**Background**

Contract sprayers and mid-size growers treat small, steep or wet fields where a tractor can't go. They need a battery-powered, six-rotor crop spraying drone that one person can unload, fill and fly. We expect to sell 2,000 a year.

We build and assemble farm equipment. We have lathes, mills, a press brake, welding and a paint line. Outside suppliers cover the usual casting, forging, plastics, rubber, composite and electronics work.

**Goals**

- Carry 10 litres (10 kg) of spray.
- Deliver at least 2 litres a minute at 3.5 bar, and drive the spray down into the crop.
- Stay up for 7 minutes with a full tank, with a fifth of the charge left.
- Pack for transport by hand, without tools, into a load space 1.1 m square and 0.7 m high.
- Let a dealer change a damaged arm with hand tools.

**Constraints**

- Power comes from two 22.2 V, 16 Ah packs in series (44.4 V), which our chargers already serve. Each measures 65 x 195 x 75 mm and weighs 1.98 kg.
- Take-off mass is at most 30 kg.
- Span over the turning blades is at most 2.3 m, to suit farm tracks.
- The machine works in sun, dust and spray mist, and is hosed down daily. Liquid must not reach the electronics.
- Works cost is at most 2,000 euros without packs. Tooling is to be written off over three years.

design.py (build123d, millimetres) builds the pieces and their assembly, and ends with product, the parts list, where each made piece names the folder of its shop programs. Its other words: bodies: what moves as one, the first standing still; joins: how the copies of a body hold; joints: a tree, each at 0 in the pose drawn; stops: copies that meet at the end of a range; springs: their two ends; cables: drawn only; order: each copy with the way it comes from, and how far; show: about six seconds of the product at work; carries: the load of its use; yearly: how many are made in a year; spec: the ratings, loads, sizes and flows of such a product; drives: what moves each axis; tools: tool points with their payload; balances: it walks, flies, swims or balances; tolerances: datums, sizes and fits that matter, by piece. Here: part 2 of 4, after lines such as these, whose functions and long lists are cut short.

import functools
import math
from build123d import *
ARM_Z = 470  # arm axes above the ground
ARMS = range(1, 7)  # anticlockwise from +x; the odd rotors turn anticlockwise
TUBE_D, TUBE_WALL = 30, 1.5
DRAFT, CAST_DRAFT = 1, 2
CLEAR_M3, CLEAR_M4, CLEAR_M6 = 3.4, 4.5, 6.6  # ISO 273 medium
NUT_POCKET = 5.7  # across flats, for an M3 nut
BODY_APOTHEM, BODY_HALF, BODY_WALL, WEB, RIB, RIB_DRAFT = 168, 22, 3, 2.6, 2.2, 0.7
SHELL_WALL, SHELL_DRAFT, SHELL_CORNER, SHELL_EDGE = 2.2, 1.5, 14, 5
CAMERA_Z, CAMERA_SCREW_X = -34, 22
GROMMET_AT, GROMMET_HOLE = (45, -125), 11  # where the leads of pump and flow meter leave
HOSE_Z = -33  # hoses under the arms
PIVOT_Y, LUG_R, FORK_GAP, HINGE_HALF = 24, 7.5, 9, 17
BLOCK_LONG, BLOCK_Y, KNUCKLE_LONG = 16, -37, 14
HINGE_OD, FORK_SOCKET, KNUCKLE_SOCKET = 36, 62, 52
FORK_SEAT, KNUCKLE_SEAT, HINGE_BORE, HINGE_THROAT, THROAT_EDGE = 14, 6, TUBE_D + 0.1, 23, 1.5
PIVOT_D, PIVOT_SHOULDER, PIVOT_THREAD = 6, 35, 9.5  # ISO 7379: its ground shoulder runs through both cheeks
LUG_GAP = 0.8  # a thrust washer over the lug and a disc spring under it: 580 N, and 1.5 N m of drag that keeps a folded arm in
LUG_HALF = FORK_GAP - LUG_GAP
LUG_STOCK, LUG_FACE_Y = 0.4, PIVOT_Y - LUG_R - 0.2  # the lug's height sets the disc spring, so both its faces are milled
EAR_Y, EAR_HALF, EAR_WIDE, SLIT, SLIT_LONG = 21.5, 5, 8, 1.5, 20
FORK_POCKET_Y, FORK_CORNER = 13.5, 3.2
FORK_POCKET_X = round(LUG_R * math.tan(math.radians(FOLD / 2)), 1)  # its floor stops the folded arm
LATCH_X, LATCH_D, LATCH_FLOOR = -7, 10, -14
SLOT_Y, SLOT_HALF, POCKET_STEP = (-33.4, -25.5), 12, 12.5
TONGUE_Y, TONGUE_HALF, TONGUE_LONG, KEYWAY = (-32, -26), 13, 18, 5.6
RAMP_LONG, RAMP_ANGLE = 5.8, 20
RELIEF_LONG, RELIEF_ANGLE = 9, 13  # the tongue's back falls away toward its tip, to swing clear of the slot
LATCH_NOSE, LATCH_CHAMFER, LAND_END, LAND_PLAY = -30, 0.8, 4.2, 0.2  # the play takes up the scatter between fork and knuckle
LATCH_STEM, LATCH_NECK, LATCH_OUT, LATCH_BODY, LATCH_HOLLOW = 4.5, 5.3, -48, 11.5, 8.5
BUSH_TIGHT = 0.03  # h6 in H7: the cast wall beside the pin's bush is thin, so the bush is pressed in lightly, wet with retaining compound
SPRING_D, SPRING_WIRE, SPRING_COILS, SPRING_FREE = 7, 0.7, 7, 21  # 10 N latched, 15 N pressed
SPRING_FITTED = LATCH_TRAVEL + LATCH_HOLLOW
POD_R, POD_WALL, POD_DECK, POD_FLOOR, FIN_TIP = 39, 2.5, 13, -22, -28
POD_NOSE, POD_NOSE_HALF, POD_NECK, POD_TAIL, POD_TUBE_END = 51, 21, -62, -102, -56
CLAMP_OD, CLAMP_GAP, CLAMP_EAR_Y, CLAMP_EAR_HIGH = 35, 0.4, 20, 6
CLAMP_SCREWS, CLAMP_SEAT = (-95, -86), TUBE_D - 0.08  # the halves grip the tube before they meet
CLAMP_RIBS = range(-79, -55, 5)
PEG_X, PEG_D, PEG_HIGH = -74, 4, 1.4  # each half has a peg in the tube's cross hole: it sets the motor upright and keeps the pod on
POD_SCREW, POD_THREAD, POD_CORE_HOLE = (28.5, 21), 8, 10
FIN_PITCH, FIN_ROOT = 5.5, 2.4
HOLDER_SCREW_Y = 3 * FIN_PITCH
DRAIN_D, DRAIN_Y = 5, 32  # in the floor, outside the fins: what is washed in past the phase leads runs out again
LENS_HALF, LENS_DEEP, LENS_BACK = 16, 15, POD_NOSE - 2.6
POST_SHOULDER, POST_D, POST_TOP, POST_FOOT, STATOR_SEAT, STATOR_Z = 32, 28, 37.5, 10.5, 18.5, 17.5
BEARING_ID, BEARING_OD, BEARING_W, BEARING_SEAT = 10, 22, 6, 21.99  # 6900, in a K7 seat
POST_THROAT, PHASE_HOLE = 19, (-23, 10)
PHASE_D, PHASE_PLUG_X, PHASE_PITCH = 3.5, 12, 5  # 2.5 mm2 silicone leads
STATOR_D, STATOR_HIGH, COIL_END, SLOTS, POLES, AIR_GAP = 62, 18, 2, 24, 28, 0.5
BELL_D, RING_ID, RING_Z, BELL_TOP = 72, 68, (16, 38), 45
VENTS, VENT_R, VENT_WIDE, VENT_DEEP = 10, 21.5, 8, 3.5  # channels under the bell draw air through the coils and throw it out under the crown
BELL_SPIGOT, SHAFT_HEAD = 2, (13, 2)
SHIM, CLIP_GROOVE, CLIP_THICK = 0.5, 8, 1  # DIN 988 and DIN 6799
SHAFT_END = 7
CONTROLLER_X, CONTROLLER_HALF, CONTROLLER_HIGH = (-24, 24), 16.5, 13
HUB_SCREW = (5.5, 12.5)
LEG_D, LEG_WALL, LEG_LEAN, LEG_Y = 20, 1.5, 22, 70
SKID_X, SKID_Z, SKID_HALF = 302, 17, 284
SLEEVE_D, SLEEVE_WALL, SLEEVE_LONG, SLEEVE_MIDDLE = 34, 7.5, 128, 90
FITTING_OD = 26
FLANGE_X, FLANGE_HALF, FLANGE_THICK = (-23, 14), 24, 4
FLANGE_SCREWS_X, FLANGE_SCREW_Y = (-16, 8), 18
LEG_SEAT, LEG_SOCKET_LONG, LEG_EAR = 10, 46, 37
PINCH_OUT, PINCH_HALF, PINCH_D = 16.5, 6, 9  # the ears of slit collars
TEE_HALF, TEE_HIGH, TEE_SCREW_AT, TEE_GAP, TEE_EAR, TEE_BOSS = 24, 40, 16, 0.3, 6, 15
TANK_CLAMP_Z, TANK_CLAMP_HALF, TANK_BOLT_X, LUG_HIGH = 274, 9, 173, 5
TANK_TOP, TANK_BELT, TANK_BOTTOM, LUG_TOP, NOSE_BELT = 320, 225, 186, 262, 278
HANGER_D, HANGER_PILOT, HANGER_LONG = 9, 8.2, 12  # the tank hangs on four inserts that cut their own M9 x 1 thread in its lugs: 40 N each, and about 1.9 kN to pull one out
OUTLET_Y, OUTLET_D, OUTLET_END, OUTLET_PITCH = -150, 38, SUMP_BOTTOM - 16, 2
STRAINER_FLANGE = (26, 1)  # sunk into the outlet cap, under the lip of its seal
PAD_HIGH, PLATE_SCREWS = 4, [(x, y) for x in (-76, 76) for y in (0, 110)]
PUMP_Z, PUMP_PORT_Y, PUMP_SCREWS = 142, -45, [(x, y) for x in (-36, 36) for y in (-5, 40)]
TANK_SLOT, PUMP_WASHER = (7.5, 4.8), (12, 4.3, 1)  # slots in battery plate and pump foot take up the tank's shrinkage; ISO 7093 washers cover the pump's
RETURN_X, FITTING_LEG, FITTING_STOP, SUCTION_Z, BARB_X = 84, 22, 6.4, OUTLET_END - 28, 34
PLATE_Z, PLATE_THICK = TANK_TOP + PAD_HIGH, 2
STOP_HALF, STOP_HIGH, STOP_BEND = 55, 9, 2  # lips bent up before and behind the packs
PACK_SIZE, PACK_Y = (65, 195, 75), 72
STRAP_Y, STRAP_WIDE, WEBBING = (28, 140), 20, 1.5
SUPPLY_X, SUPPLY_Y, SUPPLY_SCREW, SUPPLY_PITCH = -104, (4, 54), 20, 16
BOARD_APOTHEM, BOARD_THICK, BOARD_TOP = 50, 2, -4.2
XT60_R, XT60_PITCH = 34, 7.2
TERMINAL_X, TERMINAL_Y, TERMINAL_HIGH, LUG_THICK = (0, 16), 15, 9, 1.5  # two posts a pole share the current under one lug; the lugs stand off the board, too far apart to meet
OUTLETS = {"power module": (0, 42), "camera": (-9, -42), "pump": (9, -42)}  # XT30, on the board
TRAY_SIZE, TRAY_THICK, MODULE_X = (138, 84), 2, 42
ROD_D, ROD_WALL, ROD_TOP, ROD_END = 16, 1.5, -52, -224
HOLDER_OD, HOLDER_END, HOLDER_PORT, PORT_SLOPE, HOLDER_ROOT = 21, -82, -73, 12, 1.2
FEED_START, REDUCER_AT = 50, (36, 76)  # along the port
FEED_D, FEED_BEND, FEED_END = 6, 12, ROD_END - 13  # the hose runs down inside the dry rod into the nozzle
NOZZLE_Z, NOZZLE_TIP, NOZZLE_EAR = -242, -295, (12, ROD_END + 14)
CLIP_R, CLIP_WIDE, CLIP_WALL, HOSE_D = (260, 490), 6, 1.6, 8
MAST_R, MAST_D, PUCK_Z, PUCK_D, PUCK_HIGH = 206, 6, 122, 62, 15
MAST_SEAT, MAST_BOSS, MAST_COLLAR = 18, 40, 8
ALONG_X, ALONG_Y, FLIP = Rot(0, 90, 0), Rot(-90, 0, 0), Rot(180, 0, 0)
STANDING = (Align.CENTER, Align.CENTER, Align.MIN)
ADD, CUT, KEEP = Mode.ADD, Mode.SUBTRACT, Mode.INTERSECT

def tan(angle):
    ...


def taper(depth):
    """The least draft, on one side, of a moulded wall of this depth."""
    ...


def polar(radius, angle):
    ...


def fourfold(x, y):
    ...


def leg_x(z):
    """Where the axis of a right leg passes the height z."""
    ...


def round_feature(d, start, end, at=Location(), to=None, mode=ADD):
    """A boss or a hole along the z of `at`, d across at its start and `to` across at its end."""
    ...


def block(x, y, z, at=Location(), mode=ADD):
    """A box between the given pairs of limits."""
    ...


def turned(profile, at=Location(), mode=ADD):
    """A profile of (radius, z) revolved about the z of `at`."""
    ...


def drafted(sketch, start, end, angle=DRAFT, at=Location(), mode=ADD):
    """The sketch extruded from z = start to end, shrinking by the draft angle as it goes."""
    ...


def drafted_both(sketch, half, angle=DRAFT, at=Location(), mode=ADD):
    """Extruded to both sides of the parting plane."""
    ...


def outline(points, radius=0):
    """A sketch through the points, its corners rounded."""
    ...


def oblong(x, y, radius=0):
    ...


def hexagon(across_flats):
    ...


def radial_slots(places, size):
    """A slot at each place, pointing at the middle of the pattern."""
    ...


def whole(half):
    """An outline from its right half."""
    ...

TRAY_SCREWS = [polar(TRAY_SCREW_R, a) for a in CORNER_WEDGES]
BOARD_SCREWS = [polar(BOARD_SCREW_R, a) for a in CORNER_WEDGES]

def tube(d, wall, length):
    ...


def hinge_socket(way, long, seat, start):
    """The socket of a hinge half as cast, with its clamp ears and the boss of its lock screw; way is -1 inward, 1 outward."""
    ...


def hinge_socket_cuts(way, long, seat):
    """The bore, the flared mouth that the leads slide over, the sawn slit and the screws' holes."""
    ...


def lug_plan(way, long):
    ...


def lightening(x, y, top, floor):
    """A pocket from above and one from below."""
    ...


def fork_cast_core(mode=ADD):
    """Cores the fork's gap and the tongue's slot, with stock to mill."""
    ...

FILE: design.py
@functools.cache
def fork_casting():
    with BuildPart() as fork:
        drafted_both(oblong((-BLOCK_LONG, 1), (BLOCK_Y, 16), 2), HINGE_HALF, CAST_DRAFT / 2)
        drafted_both(lug_plan(-1, BLOCK_LONG - 1), HINGE_HALF, CAST_DRAFT / 2)
        lightening((-BLOCK_LONG + 3, -3), (SLOT_Y[1] + 1.6, -11), HINGE_HALF, POCKET_STEP)
        lightening((-BLOCK_LONG + 4.6, -3.4), (SLOT_Y[1] + 2, -15.4), POCKET_STEP, 1.5)  # they open into the pin's hole and drain it
        lightening((-BLOCK_LONG + 3.4, -6), (9, PIVOT_Y + LUG_R - 3), HINGE_HALF, FORK_GAP + 3.5)
        hinge_socket(-1, FORK_SOCKET, FORK_SEAT, BLOCK_LONG - 2)
        fork_cast_core(CUT)
    return fork.part


def make_hinge_fork():
    with BuildPart() as fork:
        add(fork_casting())
        hinge_socket_cuts(-1, FORK_SOCKET, FORK_SEAT)
        block((0, 2), (BLOCK_Y - 1, PIVOT_Y - LUG_R), (-20, 20), mode=CUT)
        drafted(oblong((-FORK_GAP, FORK_GAP), (FORK_POCKET_Y, 45), FORK_CORNER), -FORK_POCKET_X, 10, 0, ALONG_X, CUT)
        drafted(oblong((-SLOT_HALF - 2.6, SLOT_HALF + 2.6), SLOT_Y, 2.6), -BLOCK_LONG - 1, 2, 0, ALONG_X, CUT)
        round_feature(PIVOT_D, -HINGE_HALF, HINGE_HALF, Pos(0, PIVOT_Y), mode=CUT)
        round_feature(LATCH_D, BLOCK_Y, LATCH_FLOOR, Pos(LATCH_X, 0) * ALONG_Y, mode=CUT)
    return fork.part


def tongue_plan():
    """As cast, with stock on both flanks."""
    outer, inner, tip = TONGUE_Y[0] - 0.5, TONGUE_Y[1] + 0.5, TONGUE_Y[1] - RAMP_LONG * tan(RAMP_ANGLE)
    back = TONGUE_Y[0] + RELIEF_LONG * tan(RELIEF_ANGLE)
    return outline([(2, outer), ((back - outer) / tan(RELIEF_ANGLE) - TONGUE_LONG, outer), (-TONGUE_LONG, back), (-TONGUE_LONG, tip),
                    ((inner - tip) / tan(RAMP_ANGLE) - TONGUE_LONG, inner), (2, inner)], 0.6)


@functools.cache
def knuckle_casting():
    lug = LUG_HALF + LUG_STOCK
    with BuildPart() as knuckle:
        drafted_both(oblong((-0.6, KNUCKLE_LONG), (BLOCK_Y, 16), 2), HINGE_HALF, CAST_DRAFT / 2)
        drafted_both(lug_plan(1, KNUCKLE_LONG - 1), lug, CAST_DRAFT / 2)
        drafted_both(tongue_plan(), TONGUE_HALF, CAST_DRAFT / 2)
        lightening((3, KNUCKLE_LONG - 3), (BLOCK_Y + 3, -12), HINGE_HALF, POCKET_STEP)
        lightening((3.4, KNUCKLE_LONG - 3.4), (BLOCK_Y + 3.4, -17), POCKET_STEP, 2)
        lightening((5.5, KNUCKLE_LONG - 3.5), (18, PIVOT_Y + LUG_R - 2.5), lug, 2)
        for side in (1, -1):
            round_feature(PIVOT_D - 0.6, side * lug, 0, Pos(0, PIVOT_Y), to=PIVOT_D - 1.4, mode=CUT)
        hinge_socket(1, KNUCKLE_SOCKET, KNUCKLE_SEAT, KNUCKLE_LONG - 2)
    return knuckle.part


def make_hinge_knuckle():
    with BuildPart() as knuckle:
        add(knuckle_casting())
        hinge_socket_cuts(1, KNUCKLE_SOCKET, KNUCKLE_SEAT)
        for y in ((BLOCK_Y - 1, TONGUE_Y[0]), (TONGUE_Y[1], PIVOT_Y - LUG_R)):  # the hinge face, on both sides of the tongue
            block((-TONGUE_LONG - 1, 0), y, (-20, 20), mode=CUT)
        for side in (1, -1):
            block((-2, 0), TONGUE_Y, (side * TONGUE_HALF, side * 20), mode=CUT)
            block((-LUG_R, KNUCKLE_LONG), (LUG_FACE_Y, PIVOT_Y + LUG_R), (side * LUG_HALF, side * FORK_GAP), mode=CUT)
        block((-TONGUE_LONG - 1, LATCH_X), TONGUE_Y, (-KEYWAY / 2, KEYWAY / 2), mode=CUT)
        round_feature(LATCH_D, *TONGUE_Y, Pos(LATCH_X, 0) * ALONG_Y, mode=CUT)
        round_feature(PIVOT_D + 0.02, -HINGE_HALF, HINGE_HALF, Pos(0, PIVOT_Y), mode=CUT)
    return knuckle.part


PIN_D, LAND_D = LATCH_D - 0.05, LATCH_D - LAND_PLAY
LATCH_STEM_LONG, LATCH_NECK_LONG = LATCH_NOSE - LATCH_OUT, LATCH_NOSE - SLOT_Y[0]
PIN_PROFILE = [(LATCH_STEM / 2 - 0.5, -LATCH_STEM_LONG), (LATCH_STEM / 2, 0.5 - LATCH_STEM_LONG), (LATCH_STEM / 2, -LATCH_NECK_LONG), (LATCH_NECK / 2, -LATCH_NECK_LONG), (LATCH_NECK / 2, 0),
               (LAND_D / 2 - LATCH_CHAMFER, 0), (LAND_D / 2, LATCH_CHAMFER), (LAND_D / 2, LAND_END),
               (PIN_D / 2, SLOT_Y[1] - LATCH_NOSE), (PIN_D / 2, LATCH_BODY - 0.3), (PIN_D / 2 - 0.3, LATCH_BODY)]
SPRING_ROOM = SPRING_D + 0.5


def make_release_pin():
    """Its nose at z = 0: the chamfer rides up the ramp, the land locks the tongue, the stem is the button, and the neck stops on the bush."""
    with BuildPart() as pin:
        turned([(0, -LATCH_STEM_LONG), *PIN_PROFILE, (0, LATCH_BODY)])
        round_feature(SPRING_ROOM, LATCH_BODY - LATCH_HOLLOW, LATCH_BODY, mode=CUT)
    return pin.part


BUSH_D, BUSH_BORE, BUSH_LONG, BUSH_FLANGE = LATCH_D + BUSH_TIGHT, LATCH_STEM + 0.1, SLOT_Y[0] - BLOCK_Y, LATCH_D + 1.5
BUSH_PROFILE = [(BUSH_FLANGE / 2 - 0.3, -1), (BUSH_FLANGE / 2, -0.7), (BUSH_FLANGE / 2, 0), (BUSH_D / 2, 0), (BUSH_D / 2, BUSH_LONG - 0.4), (BUSH_D / 2 - 0.4, BUSH_LONG)]


def make_pin_bush():
    with BuildPart() as bush:
        turned([(BUSH_BORE / 2, BUSH_PROFILE[0][1]), *BUSH_PROFILE, (BUSH_BORE / 2, BUSH_LONG)])
    return bush.part


def make_pin_spring():
    return tube(SPRING_D, SPRING_WIRE, SPRING_FITTED)


# ---------------------------------------------------------------- motor pod
def pod_plan(inset=0.0):
    """Round under the motor, with a square nose and a neck that narrows to the tube."""
    with BuildSketch() as plan:
        Circle(POD_R - inset)
        add(oblong((0, POD_NOSE - inset), (inset - POD_NOSE_HALF, POD_NOSE_HALF - inset), 6 - inset))
        x, y = polar(POD_R - inset - 0.3, 124)
        neck = POD_NECK if not inset else POD_TUBE_END + POD_WALL
        half = CLAMP_OD / 2 - 2 if not inset else CLAMP_OD / 2 - 1.4
        add(outline([(x, y), (neck, half), (neck, -half), (x, -y)]))
        fillet([v for v in plan.vertices() if abs(abs(v.Y) - POD_NOSE_HALF + inset) < 0.01 and v.X < POD_R], 8 + inset)
    return plan.sketch


def pod_clamp(side):
    """Half of the tube clamp, with its ears and cooling ribs."""
    with BuildPart() as clamp:
        turned([(0, POD_TAIL), (CLAMP_OD / 2, POD_TAIL + 0.8), (CLAMP_OD / 2, POD_TUBE_END + 2), (11, POD_TUBE_END + 14), (0, POD_TUBE_END + 14)], ALONG_X)
        for x in CLAMP_RIBS:
            turned([(0, x - 1.6), (CLAMP_OD / 2 + 2, x - 0.7), (CLAMP_OD / 2 + 2, x + 0.7), (0, x + 1.6)], ALONG_X)
        block((-120, 0), (-30, 30), (0, -side * 30), mode=CUT)
        drafted(oblong((CLAMP_SCREWS[0] - 4.5, CLAMP_SCREWS[1] + 4.5), (-CLAMP_EAR_Y - 4, CLAMP_EAR_Y + 4), 3.5), 0, side * CLAMP_EAR_HIGH, CAST_DRAFT)
    return clamp.part


def tube_seat(mode=CUT):
    """Cuts the tube's seat, the way for the leads, and the gap that lets the screws squeeze."""
    turned([(0, POD_TAIL - 1), (CLAMP_SEAT / 2, POD_TAIL - 1), (CLAMP_SEAT / 2, POD_TUBE_END), (9.5, POD_TUBE_END + 0.3), (9.5, POD_TUBE_END + 4), (0, POD_TUBE_END + 4.5)], ALONG_X, mode)
    block((POD_TAIL - 1, POD_NECK - 1), (-30, 30), (-CLAMP_GAP, CLAMP_GAP), mode=mode)


def tube_peg(side):
    round_feature(PEG_D + 0.1, side * (TUBE_D / 2 + 0.5), side * (TUBE_D / 2 - PEG_HIGH), Pos(PEG_X, 0), to=PEG_D - 0.1)


CLAMP_SCREW_PLACES = [(x, side * CLAMP_EAR_Y) for x in CLAMP_SCREWS for side in (1, -1)]
POD_SCREW_PLACES = [POD_SCREW, (POD_SCREW[0], -POD_SCREW[1])]
HOLDER_SCREW_PLACES = [(0, HOLDER_SCREW_Y), (0, -HOLDER_SCREW_Y)]


def nose_slope(inset=0.0):
    drafted(outline([(POD_R - 1 - inset, POD_DECK + 2 - inset), (POD_NOSE + 3 - inset, 3 - inset), (70, 3 - inset), (70, 30), (POD_R - 1 - inset, 30)]), -40, 40, 0, Rot(90, 0, 0), CUT)


POST_WAIST = 24  # where the two cores of the post meet


def mount_room():
    with BuildPart() as room:
        drafted(pod_plan(POD_WALL), 0, POD_DECK - POD_WALL, CAST_DRAFT)
        nose_slope(2)
        with Locations(*POD_SCREW_PLACES):
            round_feature(7.4, 0, POD_DECK, to=8.4, mode=CUT)
    return room.part


@functools.cache
def mount_casting():
    with BuildPart() as mount:
        drafted(pod_plan(), 0, POD_DECK, CAST_DRAFT)
        nose_slope()
        add(pod_clamp(1))
        add(mount_room(), mode=CUT)
        tube_seat()
        tube_peg(1)
        turned([(0, POD_DECK - 1), (POST_SHOULDER / 2 + 0.2, POD_DECK - 1), (POST_SHOULDER / 2, STATOR_SEAT + 0.5), (POST_D / 2 + 0.8, STATOR_SEAT + 0.5), (POST_D / 2 + 0.35, POST_TOP), (0, POST_TOP)])
        for mouth in (POST_FOOT, POST_TOP):
            round_feature(POST_THROAT + 0.6, mouth, POST_WAIST, to=POST_THROAT - 0.6, mode=CUT)
        round_feature(BEARING_OD + 0.8, POST_FOOT, POST_FOOT + 1.6, to=POST_THROAT + 0.6, mode=CUT)  # lead-in of the lower bearing
        round_feature(PHASE_HOLE[1], POD_DECK - POD_WALL, POD_DECK, Pos(PHASE_HOLE[0], 0), to=PHASE_HOLE[1] + 0.4, mode=CUT)
    return mount.part


UPPER_BEARING_Z, LOWER_BEARING_Z = POST_TOP - BEARING_W, POST_FOOT


def make_motor_mount():
    with BuildPart() as mount:
        add(mount_casting())
        turned([(POST_D / 2, STATOR_SEAT), (20, STATOR_SEAT), (20, POST_TOP + 1), (0, POST_TOP + 1), (0, POST_TOP), (POST_D / 2 - 0.4, POST_TOP), (POST_D / 2, POST_TOP - 0.4)], mode=CUT)
        for mouth, way in ((POST_TOP, -1), (POST_FOOT, 1)):  # bearing seats
            turned([(0, mouth), (BEARING_SEAT / 2 + 0.4, mouth), (BEARING_SEAT / 2, mouth + way * 0.4), (BEARING_SEAT / 2, mouth + way * BEARING_W), (0, mouth + way * BEARING_W)], mode=CUT)
        with Locations(*CLAMP_SCREW_PLACES):
            round_feature(CLEAR_M3, 0, CLAMP_EAR_HIGH, mode=CUT)
        with Locations(*POD_SCREW_PLACES):
            round_feature(3, 0, POD_THREAD, mode=CUT)
            round_feature(2.5, POD_THREAD, POD_CORE_HOLE, mode=CUT)
    return mount.part


POD_SCREW_SEAT = -6


def lens_window(mode=CUT):
    drafted(oblong((POD_NOSE - 6, POD_NOSE + 3), (-LENS_HALF, LENS_HALF)), 0, -LENS_DEEP, 3, mode=mode)


def housing_room():
    with BuildPart() as room:
        drafted(pod_plan(POD_WALL), 0, POD_FLOOR + POD_WALL, CAST_DRAFT)
        with Locations(*POD_SCREW_PLACES):
            round_feature(10.4, 0, POD_FLOOR, to=12, mode=CUT)
    return room.part


@functools.cache
def housing_casting():
    with BuildPart() as housing:
        drafted(pod_plan(), 0, POD_FLOOR, CAST_DRAFT)
        add(pod_clamp(-1))
        for k in range(-5, 6):  # cooling fins
            y = k * FIN_PITCH
            reach = math.sqrt((POD_R - 3) ** 2 - (abs(y) + 1) ** 2)
            front = POD_NOSE - 4 if abs(k) < 3 else POD_SCREW[0] - 8
            drafted(oblong((min(-reach, POD_NECK + 6 + 2 * max(abs(y) - 12, 0)), front), (y - FIN_ROOT / 2, y + FIN_ROOT / 2)), POD_FLOOR + 0.5, FIN_TIP, 3)
        with Locations(*HOLDER_SCREW_PLACES):
            round_feature(11, POD_FLOOR + 0.5, FIN_TIP, to=10.4)
        with Locations(*POD_SCREW_PLACES):
            round_feature(11.4, 0, POD_FLOOR, to=10)
        add(housing_room(), mode=CUT)
        tube_seat()
        tube_peg(-1)
        lens_window()
        with Locations(*POD_SCREW_PLACES):
            round_feature(6.2, POD_SCREW_SEAT, POD_FLOOR, to=7.4, mode=CUT)
        with Locations((0, DRAIN_Y), (0, -DRAIN_Y)):
            round_feature(DRAIN_D, POD_FLOOR + POD_WALL, POD_FLOOR, to=DRAIN_D + 0.4, mode=CUT)
    return housing.part


def make_controller_housing():
    with BuildPart() as housing:
        add(housing_casting())
        with Locations(*CLAMP_SCREW_PLACES):
            round_feature(3, -CLAMP_EAR_HIGH, 0, mode=CUT)
        with Locations(*POD_SCREW_PLACES):
            round_feature(CLEAR_M3, POD_SCREW_SEAT, 0, mode=CUT)
        with Locations(*HOLDER_SCREW_PLACES):
            round_feature(3, FIN_TIP, POD_FLOOR + POD_WALL, mode=CUT)
    return housing.part


def make_lamp_lens():
    """A fluted pane that fills the window in the housing's nose."""
    with BuildPart() as lens:
        drafted(oblong((LENS_BACK, POD_NOSE + 1.2), (0.1 - LENS_HALF, LENS_HALF - 0.1)), 0, -LENS_DEEP, 3)
        block((LENS_BACK, POD_NOSE), (-3, 3), (0, -2.5))  # a flat pad for the gate
        with GridLocations(1, 4, 1, 7):
            round_feature(2.4, 0, 1 - LENS_DEEP, Pos(POD_NOSE + 0.9, 0), to=1.2)
    return lens.part


SHAFT_PRESS, SHAFT_D = BEARING_ID + 0.04, BEARING_ID
CLIP_Z = POST_FOOT - SHIM - CLIP_THICK
BELL_UNDER, BELL_RIM, SPIGOT_R = RING_Z[1], RING_Z[1] - BELL_SPIGOT, RING_ID / 2 - 0.02
BELL_CROWN = [(BELL_D / 2 - 5, BELL_TOP), (BELL_D / 2 - 1, BELL_TOP - 2), (BELL_D / 2, BELL_TOP - 3)]
BELL_SKIRT = [(SPIGOT_R - 0.3, BELL_RIM), (SPIGOT_R, BELL_RIM + 0.3), (SPIGOT_R, BELL_UNDER), (BELL_D / 2, BELL_UNDER)]
BELL_HOLLOW = [(RING_ID / 2 - 2, BELL_RIM), (RING_ID / 2 - 2, BELL_UNDER), (BEARING_ID / 2, BELL_UNDER)]


def make_bell():
    with BuildPart() as bell:
        turned(BELL_CROWN + BELL_SKIRT[::-1] + BELL_HOLLOW + [(BEARING_ID / 2, BELL_TOP)])
        with BuildSketch(Plane.XY.offset(BELL_RIM)):
            with PolarLocations(VENT_R + BELL_D / 4, VENTS):
                SlotCenterToCenter(BELL_D / 2, VENT_WIDE)
        extrude(amount=BELL_SPIGOT + VENT_DEEP, mode=CUT)
        with Locations(*fourfold(*HUB_SCREW)):
            round_feature(3, BELL_UNDER, BELL_TOP, mode=CUT)
    return bell.part


HEAD_R, HEAD_TOP = SHAFT_HEAD[0] / 2 - 0.03, BELL_TOP + SHAFT_HEAD[1]


def make_motor_shaft():
    """Its head takes the rotor's thrust and centres the blade hub."""
    r, head, top = SHAFT_D / 2, HEAD_R, HEAD_TOP
    with BuildPart() as shaft:
        turned([(0, SHAFT_END), (r - 0.5, SHAFT_END), (r, SHAFT_END + 0.5), (r, CLIP_Z - 0.05), (CLIP_GROOVE / 2, CLIP_Z - 0.05), (CLIP_GROOVE / 2, CLIP_Z + CLIP_THICK), (r, CLIP_Z + CLIP_THICK),
                (r, BELL_UNDER + 0.2), (SHAFT_PRESS / 2, BELL_UNDER + 0.7), (SHAFT_PRESS / 2, BELL_TOP), (head, BELL_TOP), (head, top - 0.4), (head - 0.4, top), (0, top)])
    return shaft.part


# ---------------------------------------------------------------- landing gear
DOWN_LEG = Rot(0, 180 - LEG_LEAN, 0)  # z runs down a right leg, -x points outward


def pinch_slit(start, end, at, reach=PINCH_OUT, mode=CUT):
    block((-reach - PINCH_D, 0), (-SLIT / 2, SLIT / 2), (start, end), at, mode)


def pinch_ears(start, end, middle, at, reach=PINCH_OUT):
    """A slit collar's ears, for an M3 screw and a captive nut; the collar's axis is the z of `at`, the ears lie toward -x."""
    screw = at * Pos(-reach, 0, middle) * ALONG_Y
    with BuildSketch(mode=Mode.PRIVATE) as ear:
        with Locations((reach / 4, 0)):
            SlotCenterToCenter(reach / 2, PINCH_D + 1)
    drafted_both(ear.sketch, PINCH_HALF, at=screw)
    pinch_slit(start, end, at, reach)
    round_feature(CLEAR_M3, -PINCH_HALF, PINCH_HALF, screw, mode=CUT)
    drafted(hexagon(NUT_POCKET), PINCH_HALF - 2, PINCH_HALF + 0.5, 0, screw, CUT)


FLANGE_SCREW_PLACES = [(x, side * FLANGE_SCREW_Y) for x in FLANGE_SCREWS_X for side in (1, -1)]


def leg_socket_moulding():
    """Its flange lies under z = 0, the leg's axis passes through the origin."""
    with BuildPart() as socket:
        round_feature(FITTING_OD, -8, LEG_SOCKET_LONG, DOWN_LEG)
        under = -FLANGE_THICK - FLANGE_SCREW_Y * tan(DRAFT / 2)
        section = [(FLANGE_X[0] - z * tan(LEG_LEAN), z) for z in (1, under)] + [(FLANGE_X[1], under), (FLANGE_X[1], 1)]
        drafted_both(outline(section), FLANGE_HALF, DRAFT / 2, Rot(90, 0, 0))
        block((-40, 40), (-40, 40), (0, 30), mode=CUT)
        chamfer([e for e in socket.edges() if abs(e.center().Y) > FLANGE_HALF - 0.1 and e.length < 2 * FLANGE_THICK], 2)
        pinch_ears(LEG_SEAT + 8, LEG_SOCKET_LONG, LEG_EAR, DOWN_LEG)
        leg_bore(CUT)
    return socket.part


def make_leg_socket():
    with BuildPart() as socket:
        add(leg_socket_moulding())
        with Locations(*FLANGE_SCREW_PLACES):
            round_feature(CLEAR_M4, -FLANGE_THICK - 1, 0, mode=CUT)
    return socket.part


def leg_bore(mode=ADD):
    turned([(0, -8), (LEG_D / 2 - 1.7, -8), (LEG_D / 2 - 1.4, LEG_SEAT), (LEG_D / 2, LEG_SEAT), (LEG_D / 2, LEG_SOCKET_LONG - 0.6), (LEG_D / 2 + 0.6, LEG_SOCKET_LONG), (0, LEG_SOCKET_LONG)], DOWN_LEG, mode)


LEG_SPAN = (ARM_Z - BODY_HALF - SKID_Z) / math.cos(math.radians(LEG_LEAN))
LEG_LONG = round(LEG_SPAN - LEG_SEAT - LEG_D / 2 - 2.5)


def make_leg():
    return tube(LEG_D, LEG_WALL, LEG_LONG)


SKID_HOLES = (SKID_HALF - LEG_Y, SKID_HALF + LEG_Y)  # for the screws through the tees


def make_skid():
    with BuildPart() as skid:
        add(tube(LEG_D, LEG_WALL, 2 * SKID_HALF))
        with Locations(*[(0, 0, z) for z in SKID_HOLES]):
            round_feature(CLEAR_M3, -LEG_D, LEG_D, ALONG_X, mode=CUT)
    return skid.part


def make_skid_sleeve():
    return tube(SLEEVE_D, SLEEVE_WALL, SLEEVE_LONG)


def make_middle_sleeve():
    return tube(SLEEVE_D, SLEEVE_WALL, SLEEVE_MIDDLE)


def make_skid_plug():
    inner = LEG_D / 2 - LEG_WALL
    with BuildPart() as plug:
        turned([(0, -3), (LEG_D / 2 - 1, -3), (LEG_D / 2, -2), (LEG_D / 2 + 0.1, 0), (inner + 0.2, 0), (inner + 0.1, 9), (inner - 0.7, 10), (inner - 1.9, 10), (inner - 2.2, 0), (0, 0)])
    return plug.part


TEE_SCREW_PLACES = [(TEE_SCREW_AT, TEE_SCREW_AT), (-TEE_SCREW_AT, TEE_SCREW_AT)]


def make_tee_half():
    """The skid runs along x and the leg up y. Two halves, face to face, clamp the leg; a third screw goes through the skid."""
    with BuildPart() as half:
        round_feature(FITTING_OD, -TEE_HALF - 1, TEE_HALF + 1, ALONG_X)
        round_feature(FITTING_OD - 0.4, 0, TEE_HIGH + 1, ALONG_Y)
        drafted(oblong((-TEE_SCREW_AT - 5.5, TEE_SCREW_AT + 5.5), (0, TEE_SCREW_AT + 5.5), 5), 0, TEE_EAR)
        round_feature(10.6, 0, TEE_BOSS, to=9.6)
        drafted(oblong((-TEE_HALF, TEE_HALF), (-20, TEE_HIGH)), TEE_GAP, TEE_BOSS + 1, mode=KEEP)
        round_feature(LEG_D, -30, 30, ALONG_X, mode=CUT)
        turned([(0, 0), (LEG_D / 2 - 2, 0), (LEG_D / 2 - 2, LEG_SPAN - LEG_SEAT - LEG_LONG - 0.2), (LEG_D / 2, LEG_SPAN - LEG_SEAT - LEG_LONG), (LEG_D / 2, 50), (0, 50)], ALONG_Y, CUT)
        with Locations(*TEE_SCREW_PLACES, (0, 0)):
            round_feature(CLEAR_M3, 0, TEE_BOSS, mode=CUT)
        for place, top in ((TEE_SCREW_PLACES[1], TEE_EAR), ((0, 0), TEE_BOSS)):
            drafted(hexagon(NUT_POCKET), top - 2, top + 1, 0, Pos(*place), CUT)
    return half.part

TANK_BOLT_AT = (TANK_BOLT_X - leg_x(TANK_CLAMP_Z), LUG_TOP - TANK_CLAMP_Z)  # x and z from the collar's middle


def tank_clamp_moulding():
    """A slit collar on the leg, and a webbed lug for the tank's M6 screw."""
    x, z = TANK_BOLT_AT
    with BuildPart() as clamp:
        round_feature(FITTING_OD, -TANK_CLAMP_HALF, TANK_CLAMP_HALF, DOWN_LEG)
        drafted(outline([(x - 7, -7), (-5.5, -7), (-5.5, 7), (x - 7, 7)], 4), z, z + LUG_HIGH, 0)
        drafted_both(outline([(x + 6, z + 1), (-9, z + 1), (-12, 2.5), (-15, 2.5), (x + 6, z + LUG_HIGH)]), 1.6, 0, Rot(90, 0, 0))
        pinch_ears(-TANK_CLAMP_HALF, TANK_CLAMP_HALF, 0, DOWN_LEG)
        round_feature(LEG_D, -30, 30, DOWN_LEG, mode=CUT)
    return clamp.part


def make_tank_clamp():
    x, z = TANK_BOLT_AT
    with BuildPart() as clamp:
        add(tank_clamp_moulding())
        round_feature(CLEAR_M6, z, z + LUG_HIGH, Pos(x, 0), mode=CUT)
    return clamp.part


# ---------------------------------------------------------------- spray gear and mast
CLIP_BORE = TUBE_D - 0.25


def make_hose_clip():
    """A sprung band round the tube, open toward an eye for the hose."""
    with BuildPart() as clip:
        with BuildSketch():
            Circle(CLIP_BORE / 2 + CLIP_WALL)
            with Locations((0, HOSE_Z)):
                Circle(HOSE_D / 2 + CLIP_WALL)
            add(oblong((-1.5 - CLIP_WALL, 1.5 + CLIP_WALL), (HOSE_Z, 0)))
            Circle(CLIP_BORE / 2, mode=CUT)
            with Locations((0, HOSE_Z)):
                Circle(HOSE_D / 2 + 0.1, mode=CUT)
            add(oblong((-1.5, 1.5), (HOSE_Z, 0)), mode=CUT)
        extrude(amount=CLIP_WIDE / 2, both=True)
    return clip.part


HOLDER_FLANGE, PORT_LONG, PORT_D, PORT_END, PILOT_END = 4.5, 19, 6.5, 6, 10.5
PORT_AT = Pos(0, 0, HOLDER_PORT) * Rot(0, -90 + PORT_SLOPE, 0)  # z points toward the body


def holder_bore(mode=ADD):
    turned([(0, ROD_TOP), (ROD_D / 2 + 0.04, ROD_TOP), (ROD_D / 2 + 0.32, HOLDER_END), (0, HOLDER_END)], mode=mode)


def holder_pilot(mode=ADD):
    """A level pin that cores the port before it is drilled."""
    middle = (PORT_AT * Pos(0, 0, (PILOT_END + PORT_LONG) / 2)).position
    round_feature(3.4, PILOT_END, PORT_LONG + 2, Pos(0, 0, middle.Z) * Rot(0, -90, 0), to=3.7, mode=mode)


def holder_pocket(mode=ADD):
    """The hollow in its top, and the holes for its screws."""
    with BuildPart() as hollow:
        round_feature(ROD_D + 0.6, FIN_TIP, ROD_TOP + 2.5, to=ROD_D + 0.08)
        fillet(hollow.faces().sort_by(Axis.Z)[0].edges(), HOLDER_ROOT)
    add(hollow.part, mode=mode)
    with Locations(*HOLDER_SCREW_PLACES):
        round_feature(CLEAR_M3, FIN_TIP, FIN_TIP - HOLDER_FLANGE - 1, mode=mode)


def holder_moulding():
    """Hangs under the pod. The feed tube comes in at its side port and goes down the rod."""
    with BuildPart() as holder:
        with BuildSketch(Plane.XY.offset(FIN_TIP)) as flange:
            SlotCenterToCenter(2 * HOLDER_SCREW_Y, 12, rotation=90)
            Circle(HOLDER_OD / 2 + 2)
            fillet([v for v in flange.vertices() if 1 < abs(v.Y) < HOLDER_OD / 2 + 2], 2 * HOLDER_ROOT)
        extrude(amount=-HOLDER_FLANGE - 1)
        under = [(y, FIN_TIP - HOLDER_FLANGE + taper(abs(y) - HOLDER_SCREW_Y)) for y in (-30, 0, 30)]  # drafted to both sides
        drafted(outline(under + [(30, 0), (-30, 0)]), -20, 20, 0, Rot(0, 90, 0) * Rot(0, 0, 90), KEEP)
        round_feature(HOLDER_OD, FIN_TIP, HOLDER_END)
        round_feature(PORT_D + 4, 0, PORT_LONG, PORT_AT)
        split(bisect_by=Plane.XZ, keep=Keep.BOTTOM)
        barrel = holder.faces().filter_by(GeomType.CYLINDER).sort_by(SortBy.AREA)[-1]
        fillet([e for e in barrel.edges() if e.geom_type != GeomType.LINE and e.center().Z > HOLDER_END + 1], HOLDER_ROOT)
        mirror(about=Plane.XZ)
        holder_bore(CUT)
        holder_pilot(CUT)
        holder_pocket(CUT)
    return holder.part


def make_rod_holder():
    with BuildPart() as holder:
        add(holder_moulding())
        round_feature(PORT_D, PORT_END, PORT_LONG, PORT_AT, mode=CUT)
    return holder.part


ROD_INLET, ROD_INLET_D = HOLDER_PORT + ROD_D / 2 * tan(PORT_SLOPE) - ROD_END - 0.7, 8.5


def make_drop_rod():
    with BuildPart() as rod:
        add(tube(ROD_D, ROD_WALL, ROD_TOP - ROD_END))
        round_feature(ROD_INLET_D, -ROD_D, 0, Pos(0, 0, ROD_INLET) * ALONG_X, mode=CUT)
    return rod.part


def make_feed_tube():
    start = PORT_AT * Pos(0, 0, FEED_START)
    with BuildPart() as hose:
        with BuildLine():
            FilletPolyline(start.position, (0, 0, HOLDER_PORT), (0, 0, FEED_END), radius=FEED_BEND)
        with BuildSketch(Plane(start)):
            Circle(FEED_D / 2)
            Circle(FEED_D / 2 - 1, mode=CUT)
        sweep()
    return hose.part


MAST_EARS = ALONG_X * Rot(0, 0, 180)  # the collar's axis along x, its ears below


def mast_seat(mode=ADD):
    round_feature(MAST_D + 0.04, MAST_SEAT, MAST_BOSS, to=MAST_D + 0.04 + 2 * taper(MAST_BOSS - MAST_SEAT), mode=mode)


def make_mast_clamp():
    with BuildPart() as clamp:
        round_feature(TUBE_D + 5, -MAST_COLLAR, MAST_COLLAR, ALONG_X)
        drafted(outline(whole([(MAST_COLLAR - taper(20), -20), (MAST_COLLAR, 0), (MAST_COLLAR - taper(20), 20)])), -20, 20, 0, mode=KEEP)
        round_feature(MAST_D + 7, 14, MAST_BOSS)
        pinch_ears(-MAST_COLLAR, MAST_COLLAR, 0, MAST_EARS, TUBE_D / 2 + 6)
        round_feature(TUBE_D, -MAST_COLLAR - 1, MAST_COLLAR + 1, ALONG_X, mode=CUT)
        mast_seat(CUT)
    return clamp.part


MAST_LONG = PUCK_Z + 5 - MAST_SEAT


def make_mast():
    """Stiff enough to ring at about 150 Hz under the puck."""
    with BuildPart() as mast:
        Cylinder(MAST_D / 2, MAST_LONG, align=STANDING)
    return mast.part


# ---------------------------------------------------------------- plates and board
STRAP_SLOT_X = PACK_SIZE[0] + 1.5
SUPPLY_SCREWS = [(SUPPLY_X, y + side * SUPPLY_SCREW) for y in SUPPLY_Y for side in (1, -1)]


PACK_ENDS = (PACK_Y - PACK_SIZE[1] / 2, PACK_Y + PACK_SIZE[1] / 2)  # where the bends of the stops begin
PLATE_CORNER = 2.5


def plate_outline(tab):
    """The flat blank; the stops reach so far past the start of their bends."""
    front, rear = PACK_ENDS
    half = [(STOP_HALF, front - tab), (STOP_HALF, front + 3.5), (86, front + 3.5), (86, rear - 3.5), (STOP_HALF, rear - 3.5), (STOP_HALF, rear + tab)]
    left = [(-x, y) for x, y in reversed(half)]
    with BuildSketch() as plan:
        add(outline(half + left[:3] + [(-86, 82), (-114, 82), (-114, front + 3.5)] + left[4:], PLATE_CORNER))
        add(radial_slots(PLATE_SCREWS, TANK_SLOT), mode=CUT)
        with Locations(*[(side * STRAP_SLOT_X, y) for y in STRAP_Y for side in (1, -1)]):
            SlotOverall(STRAP_WIDE + 6, 4, rotation=90, mode=CUT)
        with Locations(*[(side * 32, y) for y in (10, 72, 130) for side in (1, -1)]):
            RectangleRounded(44, 42, 8, mode=CUT)
    return plan.sketch


def make_battery_plate():
    with BuildPart() as stop:  # about the axis of its bend
        round_feature(2 * (STOP_BEND + PLATE_THICK), -STOP_HALF, STOP_HALF, ALONG_X)
        round_feature(2 * STOP_BEND, -STOP_HALF, STOP_HALF, ALONG_X, mode=CUT)
        block((-STOP_HALF, STOP_HALF), (0, 10), (-10, 0), mode=KEEP)
        block((-STOP_HALF, STOP_HALF), (STOP_BEND, STOP_BEND + PLATE_THICK), (0, STOP_HIGH - STOP_BEND))
        fillet(stop.edges().filter_by(Axis.Y).group_by(Axis.Z)[-1], PLATE_CORNER)
    with BuildPart() as plate:
        extrude(plate_outline(STOP_HIGH), PLATE_THICK)
        block((-200, 200), PACK_ENDS, (0, PLATE_THICK), mode=KEEP)
        add([stop.part.moved(Pos(0, y, PLATE_THICK + STOP_BEND) * Rot(0, 0, turn)) for y, turn in zip(PACK_ENDS, (180, 0))])
        with Locations(*SUPPLY_SCREWS):
            round_feature(3, 0, PLATE_THICK, mode=CUT)
    return plate.part


def tray_outline():
    with BuildSketch() as plan:
        RectangleRounded(*TRAY_SIZE, 6)
        with Locations(*TRAY_SCREWS):
            Circle(CLEAR_M3 / 2, mode=CUT)
    return plan.sketch


def make_tray():
    with BuildPart() as tray:
        extrude(tray_outline(), TRAY_THICK)
    return tray.part


BOARD_CORNERS = [polar(BOARD_APOTHEM / math.cos(math.radians(30)), 30 + 60 * k) for k in range(6)]


def make_distribution_board():
    with BuildPart() as board:
        with BuildSketch():
            Polygon(*BOARD_CORNERS, align=None)
            with Locations(*BOARD_SCREWS):
                Circle(1.6, mode=CUT)
            with Locations(*[(x, y) for x in TERMINAL_X for y in (TERMINAL_Y, -TERMINAL_Y)]):
                Circle(3.2, mode=CUT)
            with PolarLocations(XT60_R, len(ARMS)), GridLocations(1, XT60_PITCH, 1, 2):
                Circle(1.35, mode=CUT)
            with Locations(*OUTLETS.values()), GridLocations(5, 1, 2, 1):
                Circle(0.9, mode=CUT)
        extrude(amount=BOARD_THICK)
    return board.part


# ---------------------------------------------------------------- standard parts
def shank(d, length):
    return [(0, -length), (0.38 * d, -length), (d / 2, 0.12 * d - length), (d / 2, 0)]


def make_cap_screw(d, length):  # ISO 4762
    head, key = {3: (5.5, 2.5), 4: (7, 3), 5: (8.5, 4), 6: (10, 5)}[d]
    with BuildPart() as screw:
        turned(shank(d, length) + [(head / 2, 0), (head / 2, 0.9 * d), (0.45 * head, d), (0, d)])
        drafted(hexagon(key), 0.45 * d, d, 0, mode=CUT)
    return screw.part


def make_button_screw(d, length):  # ISO 7380
    head, high, key = 1.9 * d if d < 5 else 10.5, 0.55 * d, {3: 2, 4: 2.5, 6: 4}[d]
    with BuildPart() as screw:
        turned(shank(d, length) + [(head / 2, 0), (head / 2, 0.15 * high), (0.4 * head, 0.6 * high), (0.24 * head, high), (0, high)])
        drafted(hexagon(key), 0.4 * high, high, 0, mode=CUT)
    return screw.part


def make_tapping_screw(d, length):  # pan head, for plastics
    head, high = round(1.9 * d, 1), 0.83 * d
    with BuildPart() as screw:
        turned([(0, -length), (0.1 * d, -length), (d / 2, 0.8 * d - length), (d / 2, 0), (head / 2, 0), (head / 2, 0.58 * high), (0.33 * head, high), (0, high)])
        for turn in (0, 90):
            block((-0.45 * d, 0.45 * d), (-0.11 * d, 0.11 * d), (0.46 * high, high), Rot(0, 0, turn), CUT)
    return screw.part


def make_shoulder_screw():  # ISO 7379 6 x 35, M5
    r = PIVOT_D / 2 - 0.01
    with BuildPart() as screw:
        turned([(x, z - PIVOT_SHOULDER) for x, z in shank(5, PIVOT_THREAD)] + [(r, -PIVOT_SHOULDER), (r, 0), (5, 0), (5, 4), (4.5, 4.5), (0, 4.5)])
        drafted(hexagon(3), 2, 4.5, 0, mode=CUT)
    return screw.part


def make_disc_spring():  # DIN 2093 15 x 6.2 x 0.7, pressed down from 1.1
    with BuildPart() as spring:
        turned([(3.1, LUG_GAP - 0.7), (7.5, 0), (7.5, 0.7), (3.1, LUG_GAP)])
    return spring.part


def make_dowel(d, length):  # ISO 2338
    with BuildPart() as dowel:
        Cylinder(d / 2, length, align=STANDING)
        chamfer(dowel.edges().filter_by(GeomType.CIRCLE), d / 10)
    return dowel.part


def make_nut(d, flats, high, collar=0):
    with BuildPart() as nut:
        drafted(hexagon(flats), 0, high, 0)
        if collar:
            round_feature(0.94 * flats, high, high + collar, to=0.8 * flats)
        round_feature(d, 0, high + collar, mode=CUT)
    return nut.part


def ring(outside, bore, high):
    return tube(outside, (outside - bore) / 2, high)


def make_insert(d, length):
    with BuildPart() as insert:
        round_feature(d + 1, -length, 0)
        round_feature(d, -length, 0, mode=CUT)
    return insert.part


def make_hanger_insert():
    """Threaded outside and inside; the slot in its nose cuts the outer thread."""
    r = HANGER_D / 2
    with BuildPart() as insert:
        turned([(3, 0), (r, 0), (r, 2 - HANGER_LONG), (HANGER_PILOT / 2 - 0.1, -HANGER_LONG), (3, -HANGER_LONG)])
        block((-r, r), (-0.5, 0.5), (-HANGER_LONG, 3 - HANGER_LONG), mode=CUT)
    return insert.part


def make_o_ring(bore, cord):
    with BuildPart() as seal:
        Torus((bore + cord) / 2, cord / 2)
    return seal.part


def make_shaft_clip():  # DIN 6799 8
    with BuildPart() as clip:
        add(ring(16, CLIP_GROOVE, CLIP_THICK))
        drafted(outline([(0, 3.4), (3, 3.4), (9, 5), (9, -5), (3, -3.4), (0, -3.4)]), 0, CLIP_THICK, 0, mode=CUT)
    return clip.part


# ---------------------------------------------------------------- bought units
def make_stator():
    """A wound 24-slot stack on its own light hub."""
    with BuildPart() as stator:
        with BuildSketch():
            Circle(STATOR_D / 2)
            Circle(STATOR_D / 2 - 1.2, mode=CUT)
            with PolarLocations(STATOR_D / 2, SLOTS, 180 / SLOTS):
                Rectangle(4, 1.8, mode=CUT)
            with PolarLocations(25.5, SLOTS):
                Rectangle(9.4, 2.6)
            Circle(21.5)
            Circle(POST_D / 2 + 0.02, mode=CUT)
            with PolarLocations(17.6, 6):
                Circle(2, mode=CUT)
        extrude(amount=STATOR_HIGH)
        round_feature(40, 0, STATOR_SEAT - STATOR_Z, mode=CUT)
        with PolarLocations(0, SLOTS):  # coils
            block((22, 29.2), (-2.6, 2.6), (-COIL_END, STATOR_HIGH + COIL_END))
    return stator.part


def make_magnet_ring():
    with BuildPart() as rotor:
        add(ring(BELL_D, RING_ID, RING_Z[1] - RING_Z[0]))
        with PolarLocations(0, POLES):
            block((STATOR_D / 2 + AIR_GAP, RING_ID / 2 + 0.2), (-2.9, 2.9), (STATOR_Z - RING_Z[0], STATOR_Z - RING_Z[0] + STATOR_HIGH))
    return rotor.part


def make_controller():
    """Potted; its tongue carries the position lamp, and its top the socket for the stator's plug."""
    with BuildPart() as unit:
        drafted(oblong(CONTROLLER_X, (-CONTROLLER_HALF + 2, CONTROLLER_HALF - 2), 3), 0, CONTROLLER_HIGH, 0)
        block((CONTROLLER_X[1], POD_NOSE - 7), (-9, 9), (0, CONTROLLER_HIGH))
        with GridLocations(1, 6, 1, 3):
            round_feature(4, POD_NOSE - 7, POD_NOSE - 5.5, Pos(0, 0, 9) * ALONG_X, to=2.5)
        drafted(phase_plug_section(), -9, 0, 0, PHASE_PLUG * ALONG_Y)
        block((-8, 8), (-9, 0), (-5, 0), PHASE_PLUG)
        phase_pins(7, PHASE_PLUG, CUT)
    return unit.part


PHASE_PLUG = Pos(PHASE_PLUG_X, 1, CONTROLLER_HIGH + 4.2)  # on the controller; the plug comes from +y


def phase_plug_section():
    return outline([(-9, 4), (9, 4), (9, -1.5), (6.5, -4), (-9, -4)])


def phase_pins(long, at=Location(), mode=ADD):
    for n in (-1, 0, 1):
        round_feature(3.5, -long, 0, at * Pos(n * PHASE_PITCH, 0) * ALONG_Y, mode=mode)


def make_phase_plug():  # three poles, keyed by a cut corner
    with BuildPart() as plug:
        drafted(phase_plug_section(), 0, 10, 0, ALONG_Y)
        phase_pins(6.5)
    return plug.part


XT60_FACE = XT60_R + 15.4


def make_arm_socket():  # XT60PW-F
    with BuildPart() as socket:
        drafted(outline([(0, -7.8), (0, 7.8), (-8.2, 7.8), (-8.2, -5), (-5.4, -7.8)]), XT60_R - 2, XT60_FACE, 0, ALONG_X)
        with GridLocations(1, XT60_PITCH, 1, 2):
            round_feature(3.5, XT60_FACE - 7, XT60_FACE, Pos(0, 0, 4.1) * ALONG_X, mode=CUT)
    return socket.part


def make_arm_lead_plug():  # XT60-M
    with BuildPart() as plug:
        drafted(outline([(-0.1, -7.8), (-0.1, 7.8), (-8.2, 7.8), (-8.2, -5), (-5.4, -7.8)]), XT60_FACE, XT60_FACE + 10, 0, ALONG_X)
        with GridLocations(1, XT60_PITCH, 1, 2):
            round_feature(3.5, XT60_FACE - 6.5, XT60_FACE, Pos(0, 0, 4.1) * ALONG_X)
    return plug.part


def make_terminal_post():
    """Soldered to its pad, on z = 0, and through the board. Two cheeks keep the lug from turning."""
    with BuildPart() as post:
        turned([(0, BOARD_THICK), (3.15, BOARD_THICK), (3.15, 0), (6, 0), (6, -TERMINAL_HIGH), (0, -TERMINAL_HIGH)])
        block((-8.6, 0), (-5.8, 5.8), (2.5 - TERMINAL_HIGH, -TERMINAL_HIGH))
        for side in (1, -1):
            block((-8.6, -6.2), (side * 4.2, side * 5.8), (-TERMINAL_HIGH, -TERMINAL_HIGH - LUG_THICK))
        round_feature(6, -TERMINAL_HIGH, -1, mode=CUT)
    return post.part


def make_lug():
    """Its two holes take both posts of a pole."""
    with BuildPart() as lug:
        for x in TERMINAL_X:
            round_feature(12.5, -LUG_THICK, 0, Pos(x, 0))
        block((-12, TERMINAL_X[1]), (-4, 4), (-LUG_THICK, 0))
        round_feature(8.6, -23, -9, Pos(0, 0, -4.5) * ALONG_X)
        for x in TERMINAL_X:
            round_feature(6.4, -LUG_THICK, 0, Pos(x, 0), mode=CUT)
    return lug.part


def make_supply_socket():  # AS150U with a foot
    with BuildPart() as socket:
        drafted(oblong((-7.5, 7.5), (-SUPPLY_SCREW - 4, SUPPLY_SCREW + 4), 3), 0, 2.5, 0)
        drafted(oblong((-7.5, 7.5), (-16, 16), 3), 0, 22, 0)
        with GridLocations(1, SUPPLY_PITCH, 1, 2):
            round_feature(7, 10, 22, mode=CUT)
        with GridLocations(1, 2 * SUPPLY_SCREW, 1, 2):
            round_feature(CLEAR_M3, 0, 2.5, mode=CUT)
    return socket.part


def make_pack_plug():  # AS150U
    with BuildPart() as plug:
        drafted(oblong((-7, 7), (-16, 16), 3), 22, 38, 0)
        with GridLocations(1, SUPPLY_PITCH, 1, 2):
            round_feature(7, 11, 22)
    return plug.part


def make_case(x, y, z, edge=1.0):
    with BuildPart() as case:
        drafted(oblong((-x / 2, x / 2), (-y / 2, y / 2), 3 * edge), 0, z, 0)
        chamfer(case.faces().sort_by(Axis.Z)[-1].edges(), edge)
    return case.part


def make_module(x, y, z):
    """An avionics box with a keyed socket in each end."""
    with BuildPart() as module:
        add(make_case(x, y, z))
        for side in (1, -1):
            block((5 - x / 2, x / 2 - 5), (side * (y / 2 - 1.5), side * y / 2), (z / 2 - 3, z / 2 + 3), mode=CUT)
    return module.part


def make_battery_strap():
    x, top = PACK_SIZE[0], PLATE_THICK + PACK_SIZE[2]
    with BuildPart() as strap:
        drafted(oblong((-x - WEBBING, x + WEBBING), (-WEBBING, top + WEBBING), 1.6), -STRAP_WIDE / 2, STRAP_WIDE / 2, 0, Rot(90, 0, 0))
        drafted(oblong((-x, x), (0, top)), -STRAP_WIDE / 2, STRAP_WIDE / 2, 0, Rot(90, 0, 0), CUT)
    return strap.part


CAMERA_DEEP, CAMERA_LAMP_X = 26, 38


def make_camera():
    """Its back lies on z = 0; a lens between two lamps."""
    with BuildPart() as camera:
        with BuildSketch():
            SlotCenterToCenter(2 * CAMERA_LAMP_X, 34)
            RectangleRounded(44, 39, 8)
        extrude(amount=CAMERA_DEEP)
        chamfer(camera.faces().sort_by(Axis.Z)[-1].edges(), 2.5)
        with Locations((CAMERA_LAMP_X, 0), (-CAMERA_LAMP_X, 0)):
            round_feature(16, CAMERA_DEEP - 5, CAMERA_DEEP - 2, mode=CUT)
            round_feature(16, CAMERA_DEEP - 2, CAMERA_DEEP, to=21, mode=CUT)
        round_feature(13, CAMERA_DEEP - 3, CAMERA_DEEP, to=18, mode=CUT)
        round_feature(9, CAMERA_DEEP - 3, CAMERA_DEEP - 1, to=7)
        with Locations((CAMERA_SCREW_X, 0), (-CAMERA_SCREW_X, 0)):
            round_feature(3, 0, 8, mode=CUT)
    return camera.part


def make_camera_lamp():
    with BuildPart() as lamp:
        turned([(0, 0), (8, 0), (8, 3), (5, 4.2), (0, 4.6)])
    return lamp.part


def make_status_light():
    with BuildPart() as light:
        drafted(outline([(-15, 9), (15, 9), (11, -9), (-11, -9)], 3), 0, 6, 12)
    return light.part


def make_grommet(bore):
    r = GROMMET_HOLE / 2
    with BuildPart() as grommet:
        turned([(bore / 2, -2), (r, -2), (r + 1.2, 0), (r, 0), (r, SHELL_WALL), (r + 1.2, SHELL_WALL), (r, SHELL_WALL + 2), (bore / 2, SHELL_WALL + 2)])
    return grommet.part


def make_puck():
    r = PUCK_D / 2
    with BuildPart() as puck:
        with BuildSketch(Plane.XZ):
            with BuildLine():
                Polyline((r - 9, 0), (0, 0), (0, PUCK_HIGH), (r - 12, PUCK_HIGH), (r - 11.5, PUCK_HIGH - 1), (r - 10.5, PUCK_HIGH - 1), (r - 10, PUCK_HIGH - 0.3))
                Spline((r - 10, PUCK_HIGH - 0.3), (r - 3, PUCK_HIGH - 3), (r, PUCK_HIGH / 2 - 1), (r - 3, 1.5), (r - 9, 0))
            make_face()
        revolve(axis=Axis.Z)
        round_feature(MAST_D + 6, -6, 0, to=MAST_D + 9)
        round_feature(MAST_D + 0.1, -6, 5, mode=CUT)
    return puck.part


def make_antenna():
    """A bulkhead stub along z, a knuckle, and the whip, which hangs along -y."""
    with BuildPart() as antenna:
        turned([(0, -7), (3, -7), (3, 0), (5.5, 0), (5.5, 7), (4.5, 8), (4.5, 32), (0, 32)])
        turned([(0, 6), (4, 6), (5.5, 4.5), (5.5, -22), (4.2, -26), (3, -146), (2, -148), (0, -148)], Pos(0, 0, 35) * Rot(-90 - SHELL_DRAFT, 0, 0))
    return antenna.part


def make_pump():
    """The motor lies along y with the valve head in front; its foot is on top."""
    foot = TANK_BOTTOM - PUMP_Z
    with BuildPart() as pump:
        turned([(0, -15), (26, -15), (26, 62), (23, 65), (0, 65)], ALONG_Y)
        drafted(oblong((-28, 28), (-26, 26), 10), -62, -15, 0, ALONG_Y)
        drafted(oblong((-18, 18), (-18, 18), 8), -72, -62, 0, ALONG_Y)
        block((-14, 14), (-12, 48), (18, foot - 4))
        drafted(oblong((-44, 44), (-14, 50), 6), foot - 4, foot, 0)
        for turn in (ALONG_X, ALONG_X * FLIP):  # barbed ports for 12 x 8 hose
            turned([(0, 0), (4.25, 0), (4.25, 34), (4.6, 34), (4.25, 39), (4.6, 39), (3.8, 44), (0, 44)], Pos(0, PUMP_PORT_Y) * turn)
        round_feature(6, -44, 44, Pos(0, PUMP_PORT_Y) * ALONG_X, mode=CUT)
        turned([(0, -34), (11, -34), (11, -20), (4.03, -20), (4.03, -8.1), (17, -8.1), (17, 46.1), (4.03, 46.1), (4.03, 65), (0, 65)], ALONG_Y, CUT)
        drafted(radial_slots(PUMP_SCREWS, TANK_SLOT), foot - 4, foot, 0, mode=CUT)
    return pump.part


def make_pump_rotor():
    with BuildPart() as rotor:
        turned([(0, -32), (4, -32), (4, -8), (16, -8), (16, 46), (4, 46), (4, 64), (0, 64)], ALONG_Y)
        round_feature(15, -31, -23, Pos(2, 0) * ALONG_Y)  # the eccentric that works the diaphragm
    return rotor.part


METER_RUN, METER_RISE = PUMP_PORT_Y - OUTLET_Y, PUMP_Z - SUCTION_Z
METER_HALF = math.hypot(METER_RUN, METER_RISE) / 2 - FITTING_STOP


def make_flow_meter():
    with BuildPart() as meter:
        round_feature(38, -14, 12)
        round_feature(12, -METER_HALF, METER_HALF, ALONG_Y)
        round_feature(8, -METER_HALF, METER_HALF, ALONG_Y, mode=CUT)
    return meter.part


def make_hose_clamp():
    with BuildPart() as clamp:
        round_feature(13.2, 0, 5)
        block((-2.5, 2.5), (0, 9), (0, 5))
        round_feature(12, 0, 5, mode=CUT)
    return clamp.part


def push_in(hose, at, length=FITTING_LEG):
    """One leg of a push-in fitting, with its release collar."""
    r = hose / 2 + 3 + (hose > 8)
    turned([(0, 0), (r - 1, 0), (r, 3), (r, length - 3), (r - 2, length - 3), (r - 2, length - 1.5), (r - 0.5, length - 1.5), (r - 0.5, length), (0, length)], at)


def push_in_bore(hose, at, length=FITTING_LEG, stop=FITTING_STOP):
    turned([(0, -hose / 3), (hose / 3, -hose / 3), (hose / 3, stop), (hose / 2, stop), (hose / 2, length), (0, length)], at, CUT)


def make_fitting(*legs, ear=None):
    with BuildPart() as fitting:
        Sphere(max(hose / 2 + 2.6 + (hose > 8) for hose, _ in legs))
        for hose, at in legs:
            push_in(hose, at)
        if ear:
            round_feature(7.6, -7, 7, Pos(*ear))
            round_feature(3.8, -7, 7, Pos(*ear), mode=CUT)
        for hose, at in legs:
            push_in_bore(hose, at)
    return fitting.part


def make_reducer():
    half = (REDUCER_AT[1] - REDUCER_AT[0]) / 2
    with BuildPart() as reducer:
        for hose, at in ((8, Location()), (6, FLIP)):
            push_in(hose, at, half)
        for hose, at in ((8, Location()), (6, FLIP)):
            push_in_bore(hose, at, half, 6)
    return reducer.part


def make_strainer():
    with BuildPart() as strainer:
        rim, under = STRAINER_FLANGE[0] / 2, -STRAINER_FLANGE[1]
        turned([(4, under), (rim, under), (rim, 0), (10, 0), (10, 3), (8.5, 30), (0, 30), (0, 29), (7.5, 29), (9, 2), (4, 2)])
        with PolarLocations(0, 3):
            block((-11, 11), (-2, 2), (4, 26), mode=CUT)
    return strainer.part


NOZZLE_SCREW = Pos(NOZZLE_EAR[0], 0, NOZZLE_EAR[1]) * ALONG_Y
